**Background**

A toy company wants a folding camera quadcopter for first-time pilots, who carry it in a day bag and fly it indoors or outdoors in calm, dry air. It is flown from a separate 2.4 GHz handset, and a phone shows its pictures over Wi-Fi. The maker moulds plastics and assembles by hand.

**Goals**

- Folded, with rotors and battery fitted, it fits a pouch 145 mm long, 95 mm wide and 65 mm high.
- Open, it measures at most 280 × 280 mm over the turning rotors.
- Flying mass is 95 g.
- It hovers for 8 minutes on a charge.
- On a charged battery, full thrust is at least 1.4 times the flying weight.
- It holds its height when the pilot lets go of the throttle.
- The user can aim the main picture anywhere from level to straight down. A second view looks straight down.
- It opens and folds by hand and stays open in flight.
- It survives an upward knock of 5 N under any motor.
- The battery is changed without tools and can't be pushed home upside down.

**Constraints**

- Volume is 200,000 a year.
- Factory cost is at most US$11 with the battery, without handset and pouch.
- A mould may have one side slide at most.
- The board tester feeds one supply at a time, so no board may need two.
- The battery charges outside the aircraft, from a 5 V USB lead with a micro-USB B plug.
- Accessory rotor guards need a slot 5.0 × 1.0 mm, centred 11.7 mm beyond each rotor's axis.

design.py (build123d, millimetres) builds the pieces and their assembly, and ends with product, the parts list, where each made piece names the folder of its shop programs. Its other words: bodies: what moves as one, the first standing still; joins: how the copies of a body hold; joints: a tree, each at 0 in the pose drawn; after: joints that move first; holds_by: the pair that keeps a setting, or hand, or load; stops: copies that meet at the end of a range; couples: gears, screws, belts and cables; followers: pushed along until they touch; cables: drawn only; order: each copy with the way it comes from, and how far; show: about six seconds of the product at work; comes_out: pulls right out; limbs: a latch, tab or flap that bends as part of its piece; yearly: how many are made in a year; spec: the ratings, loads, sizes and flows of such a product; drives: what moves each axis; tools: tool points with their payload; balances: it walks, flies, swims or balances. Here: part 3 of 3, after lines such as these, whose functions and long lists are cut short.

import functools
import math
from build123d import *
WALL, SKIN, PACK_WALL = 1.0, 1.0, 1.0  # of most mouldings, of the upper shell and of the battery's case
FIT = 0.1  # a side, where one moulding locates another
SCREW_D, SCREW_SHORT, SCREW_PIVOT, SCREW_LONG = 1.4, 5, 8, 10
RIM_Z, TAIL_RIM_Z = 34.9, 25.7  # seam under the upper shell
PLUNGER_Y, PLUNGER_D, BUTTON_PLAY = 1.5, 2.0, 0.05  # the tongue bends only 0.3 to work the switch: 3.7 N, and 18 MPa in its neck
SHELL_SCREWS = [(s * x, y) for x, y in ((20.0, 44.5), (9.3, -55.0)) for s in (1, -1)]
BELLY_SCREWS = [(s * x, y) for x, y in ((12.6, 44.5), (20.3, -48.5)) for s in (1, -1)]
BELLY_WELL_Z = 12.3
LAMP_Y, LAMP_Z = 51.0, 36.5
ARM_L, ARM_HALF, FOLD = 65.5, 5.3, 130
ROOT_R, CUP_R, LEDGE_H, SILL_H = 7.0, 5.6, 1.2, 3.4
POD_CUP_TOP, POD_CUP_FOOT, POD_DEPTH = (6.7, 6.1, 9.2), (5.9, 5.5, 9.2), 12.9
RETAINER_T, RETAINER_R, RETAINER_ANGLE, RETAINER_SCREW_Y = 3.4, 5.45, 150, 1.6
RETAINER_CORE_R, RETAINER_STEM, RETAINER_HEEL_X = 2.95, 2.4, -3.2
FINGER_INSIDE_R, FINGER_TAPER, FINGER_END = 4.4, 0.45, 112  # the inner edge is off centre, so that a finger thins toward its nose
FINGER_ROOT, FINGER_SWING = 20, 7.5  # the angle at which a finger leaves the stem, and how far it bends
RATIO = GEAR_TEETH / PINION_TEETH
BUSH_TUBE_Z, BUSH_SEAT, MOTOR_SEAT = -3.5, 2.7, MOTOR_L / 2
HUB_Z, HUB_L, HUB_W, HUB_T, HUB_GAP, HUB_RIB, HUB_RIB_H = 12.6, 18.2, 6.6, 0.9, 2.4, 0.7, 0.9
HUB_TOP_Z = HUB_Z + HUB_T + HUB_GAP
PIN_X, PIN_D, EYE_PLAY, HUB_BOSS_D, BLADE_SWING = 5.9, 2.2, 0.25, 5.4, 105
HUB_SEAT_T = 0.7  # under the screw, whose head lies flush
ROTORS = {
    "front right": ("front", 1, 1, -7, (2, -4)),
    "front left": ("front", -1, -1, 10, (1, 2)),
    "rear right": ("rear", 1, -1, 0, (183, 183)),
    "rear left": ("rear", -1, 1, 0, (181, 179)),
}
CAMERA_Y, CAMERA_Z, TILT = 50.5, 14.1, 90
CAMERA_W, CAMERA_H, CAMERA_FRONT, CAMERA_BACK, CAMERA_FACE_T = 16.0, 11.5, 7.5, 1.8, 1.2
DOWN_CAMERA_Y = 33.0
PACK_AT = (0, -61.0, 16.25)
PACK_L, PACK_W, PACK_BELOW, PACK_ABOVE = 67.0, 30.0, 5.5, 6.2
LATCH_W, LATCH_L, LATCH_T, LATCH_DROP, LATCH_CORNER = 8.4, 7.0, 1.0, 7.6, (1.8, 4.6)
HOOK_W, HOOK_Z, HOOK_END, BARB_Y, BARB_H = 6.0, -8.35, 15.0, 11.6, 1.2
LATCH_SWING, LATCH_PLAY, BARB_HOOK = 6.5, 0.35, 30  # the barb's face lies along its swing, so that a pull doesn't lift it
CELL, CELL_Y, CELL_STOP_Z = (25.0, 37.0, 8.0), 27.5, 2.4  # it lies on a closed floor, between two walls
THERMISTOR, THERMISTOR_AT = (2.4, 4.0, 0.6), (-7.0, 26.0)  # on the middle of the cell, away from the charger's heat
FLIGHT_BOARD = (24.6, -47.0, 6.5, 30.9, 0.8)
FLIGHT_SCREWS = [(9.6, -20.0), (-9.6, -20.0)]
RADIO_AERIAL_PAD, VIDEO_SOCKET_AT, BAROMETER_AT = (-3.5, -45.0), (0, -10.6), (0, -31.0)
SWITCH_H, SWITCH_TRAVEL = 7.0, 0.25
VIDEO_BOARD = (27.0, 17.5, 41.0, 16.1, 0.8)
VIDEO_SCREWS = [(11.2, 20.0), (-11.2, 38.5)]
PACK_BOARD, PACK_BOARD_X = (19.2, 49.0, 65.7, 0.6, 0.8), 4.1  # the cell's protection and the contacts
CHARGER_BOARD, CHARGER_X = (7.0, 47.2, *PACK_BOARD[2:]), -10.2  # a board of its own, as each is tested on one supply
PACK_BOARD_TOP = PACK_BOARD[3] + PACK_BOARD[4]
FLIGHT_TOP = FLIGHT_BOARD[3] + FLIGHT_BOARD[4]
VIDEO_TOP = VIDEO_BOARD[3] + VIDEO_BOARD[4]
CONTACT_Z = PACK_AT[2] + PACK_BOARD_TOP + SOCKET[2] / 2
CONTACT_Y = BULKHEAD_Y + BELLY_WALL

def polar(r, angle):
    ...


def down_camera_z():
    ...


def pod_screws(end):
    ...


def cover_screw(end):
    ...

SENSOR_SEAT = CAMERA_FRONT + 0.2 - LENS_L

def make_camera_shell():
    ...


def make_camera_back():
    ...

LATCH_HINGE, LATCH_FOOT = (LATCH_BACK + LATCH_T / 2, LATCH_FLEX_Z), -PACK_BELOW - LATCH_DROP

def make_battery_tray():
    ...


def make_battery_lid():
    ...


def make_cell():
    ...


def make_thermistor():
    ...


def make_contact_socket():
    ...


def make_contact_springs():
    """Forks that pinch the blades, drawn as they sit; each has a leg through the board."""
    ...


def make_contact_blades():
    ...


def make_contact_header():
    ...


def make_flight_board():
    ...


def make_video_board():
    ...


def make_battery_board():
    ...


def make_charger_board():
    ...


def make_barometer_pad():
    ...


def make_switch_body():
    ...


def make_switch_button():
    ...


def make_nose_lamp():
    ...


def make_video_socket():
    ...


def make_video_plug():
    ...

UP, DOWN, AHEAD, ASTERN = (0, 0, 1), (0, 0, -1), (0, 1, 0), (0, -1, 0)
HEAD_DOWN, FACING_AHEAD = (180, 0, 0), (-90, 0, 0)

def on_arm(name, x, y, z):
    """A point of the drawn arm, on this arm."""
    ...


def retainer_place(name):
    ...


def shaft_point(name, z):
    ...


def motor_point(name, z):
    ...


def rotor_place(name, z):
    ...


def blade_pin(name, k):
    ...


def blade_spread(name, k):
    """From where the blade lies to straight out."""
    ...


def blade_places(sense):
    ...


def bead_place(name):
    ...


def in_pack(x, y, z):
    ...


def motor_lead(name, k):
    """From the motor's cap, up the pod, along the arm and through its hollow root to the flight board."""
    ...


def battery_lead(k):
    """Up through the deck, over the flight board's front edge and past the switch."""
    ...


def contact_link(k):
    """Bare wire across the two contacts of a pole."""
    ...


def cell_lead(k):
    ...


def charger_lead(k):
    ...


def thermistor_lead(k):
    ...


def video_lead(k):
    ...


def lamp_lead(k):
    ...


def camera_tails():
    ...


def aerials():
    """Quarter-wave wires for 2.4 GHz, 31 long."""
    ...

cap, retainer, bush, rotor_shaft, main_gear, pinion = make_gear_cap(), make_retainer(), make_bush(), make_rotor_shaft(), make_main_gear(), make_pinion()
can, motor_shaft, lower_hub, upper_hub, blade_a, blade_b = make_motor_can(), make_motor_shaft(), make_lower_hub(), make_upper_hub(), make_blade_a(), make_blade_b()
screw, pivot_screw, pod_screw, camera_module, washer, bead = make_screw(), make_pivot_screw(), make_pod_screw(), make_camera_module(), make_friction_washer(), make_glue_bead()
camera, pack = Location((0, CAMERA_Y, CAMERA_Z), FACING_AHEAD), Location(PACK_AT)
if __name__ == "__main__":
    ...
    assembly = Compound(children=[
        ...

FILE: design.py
        *[Location(shaft_point(name, BUSH_TUBE_Z), HEAD_DOWN) * bush for name in ROTORS],  # Bush
        *[rotor_place(name, HUB_Z) * lower_hub for name in ROTORS],  # Lower hub
        *[rotor_place(name, HUB_TOP_Z) * upper_hub for name in ROTORS],  # Upper hub
        *[place * blade_a for place in blade_places(1)],  # Blade A
        *[place * blade_b for place in blade_places(-1)],  # Blade B
        camera * make_camera_shell(),  # Camera shell-1
        camera * make_camera_back(),  # Camera back-1
        *[camera * Location((k * CAMERA_W / 2, 0, 0), (0, k * 90, 0)) * washer for k in (1, -1)],  # Friction washer
        camera * Location((0, 0, SENSOR_SEAT)) * camera_module,  # Camera module-1
        Location((0, DOWN_CAMERA_Y, down_camera_z()), HEAD_DOWN) * camera_module,  # Camera module-2
        Location((0, 0, VIDEO_BOARD[3])) * make_video_board(),  # Video board-1
        Location((0, 0, FLIGHT_BOARD[3])) * make_flight_board(),  # Flight board-1
        Location((*BAROMETER_AT, FLIGHT_TOP)) * make_barometer_pad(),  # Barometer pad-1
        *[bead_place(name) * bead for name in ROTORS],  # Glue bead
        Location((0, PLUNGER_Y, FLIGHT_TOP)) * make_switch_body(),  # Switch body-1
        Location((0, PLUNGER_Y, FLIGHT_TOP)) * make_switch_button(),  # Switch button-1
        Location((*VIDEO_SOCKET_AT, FLIGHT_TOP)) * make_video_socket(),  # Video socket-1
        Location((*VIDEO_SOCKET_AT, FLIGHT_TOP)) * make_video_plug(),  # Video plug-1
        Location((0, LAMP_Y, LAMP_Z), FACING_AHEAD) * make_nose_lamp(),  # Nose lamp-1
        Location((0, CONTACT_Y, CONTACT_Z)) * make_contact_header(),  # Contact header-1
        Location((0, CONTACT_Y, CONTACT_Z)) * make_contact_blades(),  # Contact blades-1
        pack * make_battery_tray(),  # Battery tray-1
        pack * make_battery_lid(),  # Battery lid-1
        Location(in_pack(0, CELL_Y, PACK_WALL - PACK_BELOW)) * make_cell(),  # Cell-1
        Location(in_pack(*THERMISTOR_AT, PACK_WALL - PACK_BELOW + CELL[2])) * make_thermistor(),  # Thermistor-1
        Location(in_pack(0, 0, PACK_BOARD[3])) * make_battery_board(),  # Battery board-1
        Location(in_pack(0, 0, CHARGER_BOARD[3])) * make_charger_board(),  # Charger board-1
        Location(in_pack(0, PACK_L - 0.1, PACK_BOARD_TOP)) * make_contact_socket(),  # Contact socket-1
        Location(in_pack(0, PACK_L - 0.1, PACK_BOARD_TOP)) * make_contact_springs(),  # Contact springs-1
        *[rotor_place(name, HUB_TOP_Z + HUB_SEAT_T) * screw for name in ROTORS],  # Screw
        *[Location(on_arm(name, *cover_screw(ROTORS[name][0]), -WALL), HEAD_DOWN) * screw for name in ROTORS],  # Screw
        *[Location((*at, RIM_Z - WALL), HEAD_DOWN) * screw for at in SHELL_SCREWS],  # Screw
        *[Location((*at, BELLY_WELL_Z - WALL), HEAD_DOWN) * screw for at in BELLY_SCREWS],  # Screw
        *[Location((*at, FLIGHT_TOP)) * screw for at in FLIGHT_SCREWS],  # Screw
        *[Location((*at, VIDEO_TOP)) * screw for at in VIDEO_SCREWS],  # Screw
        *[retainer_place(name) * Location((0, k * RETAINER_SCREW_Y, RETAINER_T / 2)) * pivot_screw for name in ROTORS for k in (1, -1)],  # Pivot screw
        *[Location(on_arm(name, *at, -WALL), HEAD_DOWN) * pod_screw for name in ROTORS for at in pod_screws(ROTORS[name][0])],  # Pod screw
    ])


# ---- The product

NUMBER = {name: n for n, name in enumerate(ROTORS, 1)}
SHELL_GREY, ROTOR_GREY = "#c9cdd0 plastic", "#4a505a plastic"
MOTOR = "coreless motor 8 x 16, shaft 0.8 with knurled tip, 3.7 V, 50000 rpm, 2 A"
PLUG, JACK = (f"blade battery connector, {half}, 4 poles, 2.5 mm pitch, 7 A a contact" for half in ("plug", "socket"))
SWITCH = "tactile switch 6 x 6 x 7, surface mount, 1.6 N"
NM_PER_AMP, IDLE_AMPS, RATED_AMPS, PEAK_AMPS, GEAR_YIELD = 0.00069, 0.17, 1.3, 2.0, 0.9
RATED, PEAK = ((amps - IDLE_AMPS) * NM_PER_AMP * RATIO * GEAR_YIELD for amps in (RATED_AMPS, PEAK_AMPS))
ROTOR_RPM, THRUST, KNOCK = 8000, 0.44, 5  # at full throttle on a charged cell, and a knock on a pod; forces in N
ALL_OPEN = {f"{name} fold": FOLD for name in ROTORS}


def made(name, material, finish, **more):
    return {name: {"folder": name.lower().replace(" ", "_"), "material": material, "finish": finish, **more}}


def copies(piece, *numbers):
    return [f"{piece}-{n}" for n in numbers]


def arm_copy(name, piece="arm"):
    return f"{name.capitalize()} {piece}-1"


def blade_copy(name, k):
    same = [other for other in ROTORS if ROTORS[other][2] == ROTORS[name][2]]
    return f"Blade {'A' if ROTORS[name][2] > 0 else 'B'}-{2 * same.index(name) + k + 1}"


def put(what, way, travel):
    return {"put": [what] if isinstance(what, str) else what, "from": way, "travel": travel}


def arm_bodies(name, n):
    return {
        f"{name} arm": [arm_copy(name), arm_copy(name, "cover"), f"Gear cap-{n}", f"Motor can-{n}", *copies("Bush", n, n + 4), f"Screw-{n + 4}", *copies("Pod screw", 2 * n - 1, 2 * n)],
        f"{name} motor": [f"Motor shaft-{n}", f"Pinion-{n}"],
        f"{name} rotor": [f"Main gear-{n}", f"Rotor shaft-{n}", f"Lower hub-{n}", f"Upper hub-{n}", f"Screw-{n}"],
        **{f"{name} blade {k + 1}": [blade_copy(name, k)] for k in (0, 1)},
    }


def arm_joints(name, n):
    end, side, sense = ROTORS[name][:3]
    first = {} if end == "front" else {"after": {"front right fold": FOLD, "front left fold": FOLD}}
    hinge = lambda joint, on, moves, at, way, **more: {"name": joint, "type": "hinge", "on": on, "moves": moves, "at": at, "axis": (0, 0, way), **more}
    return [
        hinge(f"{name} fold", "body", f"{name} arm", on_arm(name, 0, 0, 0), side if end == "front" else -side, range=[0, FOLD], holds_by=[f"Retainer-{n}", arm_copy(name)], **first),
        hinge(f"{name} rotor", f"{name} arm", f"{name} rotor", shaft_point(name, 0), sense, after=ALL_OPEN),
        hinge(f"{name} motor", f"{name} arm", f"{name} motor", motor_point(name, 0), sense),
        *[hinge(f"{name} blade {k + 1}", f"{name} rotor", f"{name} blade {k + 1}", blade_pin(name, k), 1, range=[blade_spread(name, k) + swing for swing in (-BLADE_SWING, BLADE_SWING)], holds_by="load", after={**ALL_OPEN, f"{name} blade {2 - k}": blade_spread(name, 1 - k)}) for k in (0, 1)],
    ]

def detent_finger(name, k):
    way = 1 - 2 * k
    x, y = polar((RETAINER_R + FINGER_INSIDE_R - polar(FINGER_TAPER, FINGER_ROOT)[0]) / 2, way * FINGER_ROOT)
    near, far = sorted((way * (RETAINER_CORE_R + FIT), way * ROOT_R))
    box = [(RETAINER_HEEL_X + 0.3, near, -RETAINER_T), (ROOT_R, far, RETAINER_T)]
    return {"name": f"{name} detent {k + 1}", "of": f"Retainer-{NUMBER[name]}", "box": box, "at": tuple((retainer_place(name) * Location((x, y, 0))).position), "axis": (0, 0, way), "range": [0, FINGER_SWING]}


def rotor_steps(name):
    n = NUMBER[name]
    inner_first = (1, 0) if ROTORS[name][1] > 0 else (0, 1)
    return [put(f"Lower hub-{n}", UP, 10), *[put(blade_copy(name, k), UP, 10) for k in inner_first], put(f"Upper hub-{n}", UP, 10), put(f"Screw-{n}", UP, 10)]


def arm_steps(name):
    """An arm is built aside, set on its post and held down by its retainer."""
    n = NUMBER[name]
    steps = [
        {"put": [arm_copy(name)]},
        put(f"Bush-{n}", UP, 8),
        put(f"Bush-{n + 4}", DOWN, 8),
        put(f"Rotor shaft-{n}", DOWN, 25),
        put(f"Main gear-{n}", UP, 10),
        {"group": f"{name} motor", "steps": [{"put": [f"Motor can-{n}", f"Motor shaft-{n}"]}, put(f"Pinion-{n}", UP, 10)]},
        put(f"@{name} motor", DOWN, 25),
        put(f"Gear cap-{n}", UP, 15),
        put(arm_copy(name, "cover"), DOWN, 20),
        put([f"Screw-{n + 4}", *copies("Pod screw", 2 * n - 1, 2 * n)], DOWN, 25),
        *(rotor_steps(name) if ROTORS[name][0] == "rear" else []),
    ]
    return [{"group": f"{name} arm", "steps": steps}, put(f"@{name} arm", UP, 40), put(f"Retainer-{n}", UP, 25), put(copies("Pivot screw", 2 * n - 1, 2 * n), UP, 25)]


def spin(turns):
    return {f"{name} rotor": 360 * turns for name in ROTORS}


product = {
    "name": "Folding camera quadcopter",
    "yearly": 200000,
    "pieces": {
        **{key: value for name in ("Upper shell", "Lower shell", "Belly", "Gear cap", "Camera shell", "Camera back", "Battery tray", "Battery lid") for key, value in made(name, "ABS", SHELL_GREY).items()},
        **{key: value for name in ROTORS for piece in ("arm", "cover") for key, value in made(f"{name.capitalize()} {piece}", "ABS", SHELL_GREY).items()},
        **made("Light window", "PC", "#18244f plastic"),
        **made("Tail lens", "PC", "#18244f plastic"),
        **made("Nose lens", "PC", "clear"),
        **made("Retainer", "acetal (POM)", "white plastic", flexible=True),
        **made("Pinion", "PA6", "white plastic"),
        **made("Main gear", "acetal (POM)", "white plastic"),
        **made("Rotor shaft", "stainless steel 304", "stainless steel"),
        **made("Lower hub", "PA6", "#2c2f36 plastic"),
        **made("Upper hub", "PA6", "#2c2f36 plastic"),
        **made("Blade A", "PP", ROTOR_GREY),
        **made("Blade B", "PP", ROTOR_GREY),
        **made("Flight board", "FR4", "green plastic"),
        **made("Video board", "FR4", "black plastic"),
        **made("Battery board", "FR4", "green plastic"),
        **made("Charger board", "FR4", "green plastic"),
        **made("Barometer pad", "foam", "black foam"),
        "Motor can": {"bought": MOTOR, "material": "steel, nickel plated", "finish": "nickel", "grams": 3.6},
        "Motor shaft": {"bought": MOTOR, "material": "stainless steel", "finish": "steel", "grams": 0.1},
        "Bush": {"bought": "flanged sintered bush 1.5 x 3 x 2.5, flange 3.8 x 0.3", "material": "sintered bronze", "finish": "bronze", "grams": 0.1},
        "Camera module": {"bought": "camera module 0.3 MP, 8 x 8, M6.5 lens, 10-way flexible tail, 3.3 V 0.06 W", "material": "PC", "finish": "black plastic", "grams": 0.5},
        "Cell": {"bought": "lithium polymer pouch cell 802535, 3.7 V, 600 mAh, 20C", "material": "foil pouch, lithium polymer", "finish": "silver foil", "grams": 14},
        "Thermistor": {"bought": "NTC thermistor 10k, B 3950, film type, on two leads", "material": "polyimide film", "finish": "orange plastic", "grams": 0.02},
        "Contact socket": {"bought": JACK, "material": "pbt, glass-filled", "finish": "black plastic", "grams": 0.3},
        "Contact springs": {"bought": JACK, "material": "phosphor bronze, gold flash", "finish": "gold", "grams": 0.2},
        "Contact header": {"bought": PLUG, "material": "pbt, glass-filled", "finish": "black plastic", "grams": 0.12},
        "Contact blades": {"bought": PLUG, "material": "brass, gold flash", "finish": "gold", "grams": 0.4},
        "Switch body": {"bought": SWITCH, "material": "pa6", "finish": "black plastic", "grams": 0.25},
        "Switch button": {"bought": SWITCH, "material": "pom", "finish": "grey plastic", "grams": 0.06},
        "Video socket": {"bought": "JST SH socket, 3 poles, 1 mm pitch, top entry, 1 A", "material": "pa6", "finish": "white plastic", "grams": 0.06},
        "Video plug": {"bought": "JST SH plug, 3 poles, keyed, 1 A", "material": "pa6", "finish": "white plastic", "grams": 0.04},
        "Friction washer": {"bought": "silicone washer 2.8 x 5 x 1", "material": "silicone", "finish": "black rubber", "grams": 0.02},
        "Glue bead": {"bought": "hot-melt adhesive, a bead that anchors two leads", "material": "TPE", "finish": "white plastic", "grams": 0.01},
        "Nose lamp": {"bought": "LED 3", "finish": "clear"},
        "Screw": {"bought": f"TAPPING {SCREW_D}x{SCREW_SHORT}"},
        "Pivot screw": {"bought": f"TAPPING {SCREW_D}x{SCREW_PIVOT}"},
        "Pod screw": {"bought": f"TAPPING {SCREW_D}x{SCREW_LONG}"},
    },
    "bodies": {
        "body": ["Belly-1", "Lower shell-1", "Upper shell-1"],
        **{body: parts for name, n in NUMBER.items() for body, parts in arm_bodies(name, n).items()},
        "camera": ["Camera shell-1", "Camera back-1", "Camera module-1", *copies("Friction washer", 1, 2)],
        "battery": ["Battery tray-1", "Battery lid-1", "Cell-1", "Thermistor-1", "Battery board-1", "Charger board-1", "Contact socket-1", "Contact springs-1"],
        "switch": ["Switch button-1"],
    },
    "joins": [
        *[[copy, arm_copy(name), "press"] for name, n in NUMBER.items() for copy in (f"Motor can-{n}", *copies("Bush", n, n + 4))],
        *[[f"{wheel}-{n}", f"{shaft}-{n}", "press"] for n in NUMBER.values() for wheel, shaft in (("Pinion", "Motor shaft"), ("Main gear", "Rotor shaft"))],
        *[[copy, "Upper shell-1", "glue"] for copy in ("Light window-1", "Tail lens-1", "Nose lens-1")],
        *[[copy, "Camera shell-1", "glue"] for copy in ("Camera module-1", "Camera back-1")],
        ["Camera module-2", "Belly-1", "glue"],
        ["Nose lamp-1", "Lower shell-1", "glue"],
        *[[copy, "Flight board-1", "glue"] for copy in ("Barometer pad-1", *copies("Glue bead", 1, 2, 3, 4))],
        ["Switch body-1", "Flight board-1", "solder"],
        ["Video socket-1", "Flight board-1", "solder"],
        ["Video plug-1", "Video socket-1", "press"],  # a friction lock that a hand pulls apart
        ["Contact springs-1", "Battery board-1", "solder"],
        ["Cell-1", "Battery tray-1", "glue"],  # by thin double-sided tape on one face
        ["Thermistor-1", "Cell-1", "glue"],  # under a strip of polyimide tape
        ["Battery lid-1", "Battery tray-1", "snap"],
    ],
    "joints": [
        *[joint for name, n in NUMBER.items() for joint in arm_joints(name, n)],
        {"name": "camera tilt", "type": "hinge", "on": "body", "moves": "camera", "at": (0, CAMERA_Y, CAMERA_Z), "axis": (-1, 0, 0), "range": [0, TILT], "holds_by": ["Friction washer-1", "Belly-1"]},
        {"name": "battery", "type": "slide", "on": "body", "moves": "battery", "at": PACK_AT, "axis": ASTERN, "range": [0, PACK_L + 3], "comes_out": True, "after": {"battery latch": LATCH_SWING}, "holds_by": ["Battery tray-1", "Belly-1"]},
        {"name": "switch", "type": "slide", "on": "body", "moves": "switch", "at": (0, PLUNGER_Y, FLIGHT_TOP + SWITCH_H), "axis": DOWN, "range": [0, SWITCH_TRAVEL]},  # pushed by the plunger of the shell's round tongue, which is drawn rigid
    ],
    "limbs": [
        {"name": "battery latch", "of": "Battery tray-1", "box": [(-LATCH_W / 2 - 0.3, -1, LATCH_FOOT - 1), (LATCH_W / 2 + 0.3, HOOK_END + 0.3, -PACK_BELOW - 0.05)], "at": in_pack(0, *LATCH_HINGE), "axis": (1, 0, 0), "range": [0, LATCH_SWING]},
        *[detent_finger(name, k) for name in ROTORS for k in (0, 1)],
    ],
    "followers": [{"joint": f"{name} detent {k + 1}", "between": [f"{name} detent {k + 1}", arm_copy(name)], "toward": -1} for name in ROTORS for k in (0, 1)],
    "stops": [
        *[{"joint": f"{name} fold", "at": at, "between": [arm_copy(name), "Upper shell-1" if ROTORS[name][0] == "front" else "Belly-1"]} for name in ROTORS for at in (0, FOLD)],
        {"joint": "camera tilt", "at": 0, "between": ["Camera back-1", "Belly-1"]},
        {"joint": "camera tilt", "at": TILT, "between": ["Camera back-1", "Lower shell-1"]},
        {"joint": "battery", "at": 0, "between": ["Battery tray-1", "Belly-1"]},
        {"joint": "battery latch", "at": LATCH_SWING, "between": ["battery latch", "Battery lid-1"]},
    ],
    "couples": [{"follows": f"{name} motor", "drive": f"{name} rotor", "ratio": -RATIO, "between": [f"Pinion-{n}", f"Main gear-{n}"]} for name, n in NUMBER.items()],
    "drives": [{"joint": f"{name} rotor", "by": [f"Motor can-{n}", f"Motor shaft-{n}"], "rated": RATED, "peak": PEAK, "speed": ROTOR_RPM * 6, "brake": False} for name, n in NUMBER.items()],
    "tools": [{"on": "Camera module-1", "at": (0, CAMERA_Y + CAMERA_FRONT, CAMERA_Z), "payload_kg": 0}],
    "balances": True,
    # VBAT, 3.7 V, 4 A in hover and 8 A in bursts: cell (12 A), protection on the battery board (it trips near 11 A), two 7 A blades a pole, battery leads, flight board.
    # Each motor, 2 A at full speed: VBAT and one low-side transistor of the flight board (5 A, 20 A in pulses), by its own two leads through the hollow pivot.
    # The controller ramps the duty, so that a throttle step draws under 10 A in all; it reads the four drains, and turns a blocked motor (7 A) off within 0.1 s.
    # +3V0, 40 mA, regulator on the flight board: controller, inertial sensor, barometer, radio, two blue lamps and the power switch's input.
    # Nose lamp, 8 mA, and video board, 0.25 A: VBAT, switched by a fifth transistor; the lamp leads and the three-wire plug reach them. The third wire brings the phone's commands back.
    # Video +3V3, 0.25 A, regulator on the video board: Wi-Fi controller, and both cameras by their flexible tails.
    # USB 5 V, 0.3 A: the charger board, and by two leads through the protection to the cell; two more reach the thermistor on the cell. There are no brakes or encoders; the emergency stop is a radio message that turns the transistors off.
    "cables": [
        *[motor_lead(name, k) for name in ROTORS for k in (0, 1)],
        *[way(k) for way in (battery_lead, contact_link, cell_lead, charger_lead, thermistor_lead, lamp_lead) for k in (0, 1)],
        *[video_lead(k) for k in range(3)],
        *camera_tails(),
        *aerials(),
    ],
    "order": [
        {"put": ["Belly-1"]},
        put("Camera module-2", UP, 25),
        put(["Contact header-1", "Contact blades-1"], UP, 15),
        put("Video board-1", UP, 15),
        put(copies("Screw", 19, 20), UP, 15),
        {"group": "camera", "steps": [{"put": ["Camera shell-1"]}, put("Camera module-1", ASTERN, 15), put("Camera back-1", ASTERN, 10), put("Friction washer-1", (1, 0, 0), 5), put("Friction washer-2", (-1, 0, 0), 5)]},
        put("@camera", UP, 20),
        *arm_steps("rear right"),
        *arm_steps("rear left"),
        put("Lower shell-1", UP, 30),
        put(copies("Screw", 13, 14, 15, 16), DOWN, 20),
        {"group": "flight board", "steps": [{"put": ["Flight board-1"]}, put(["Switch body-1", "Switch button-1"], UP, 5), put(["Video socket-1", "Barometer pad-1"], UP, 10)]},
        put("@flight board", UP, 15),
        put(copies("Screw", 17, 18), UP, 15),
        put(["Video plug-1", "Nose lamp-1"], UP, 15),
        *arm_steps("front right"),
        *arm_steps("front left"),
        put(copies("Glue bead", 1, 2, 3, 4), UP, 15),
        {"group": "upper shell", "steps": [{"put": ["Upper shell-1"]}, put(["Light window-1", "Nose lens-1"], DOWN, 30), {"put": ["Tail lens-1"], "path": [(0, 1.5, 0), (0, 0, -25)]}]},
        put("@upper shell", UP, 35),
        put(copies("Screw", 9, 10, 11, 12), DOWN, 40),
        *rotor_steps("front right"),
        *rotor_steps("front left"),
        {"group": "battery board", "steps": [{"put": ["Battery board-1"]}, put(["Contact socket-1", "Contact springs-1"], UP, 5)]},
        {"group": "battery", "steps": [{"put": ["Battery tray-1"]}, put("Cell-1", UP, 15), put("@battery board", UP, 10), put("Charger board-1", UP, 10), put("Thermistor-1", UP, 10), put("Battery lid-1", UP, 10)]},
        put("@battery", ASTERN, PACK_L + 5),
    ],
    "show": [
        {"move": {"front right fold": FOLD, "front left fold": FOLD}, "seconds": 1},
        {"move": {"rear right fold": FOLD, "rear left fold": FOLD}, "seconds": 1},
        {"move": {f"{name} blade {k + 1}": blade_spread(name, k) for name in ROTORS for k in (0, 1)}, "seconds": 0.7},
        {"move": {**spin(2), "camera tilt": TILT}, "seconds": 1.5, "steady": True},
        {"move": {**spin(6), "camera tilt": 0}, "seconds": 2, "steady": True},
    ],
    "spec": {
        "grams": 95,
        "size": [None, 130, 55],
        "volts": 3.7,
        "watts": 14,
        "run_hours": 0.135,
        "loads": [
            *[{"on": f"Upper hub-{n}", "newtons": THRUST, "way": UP, "at": shaft_point(name, HUB_TOP_Z)} for name, n in NUMBER.items()],
            *[{"on": arm_copy(name, "cover"), "newtons": KNOCK, "way": UP, "at": shaft_point(name, -POD_DEPTH)} for name in ("front right", "rear right")],
        ],
    },
}
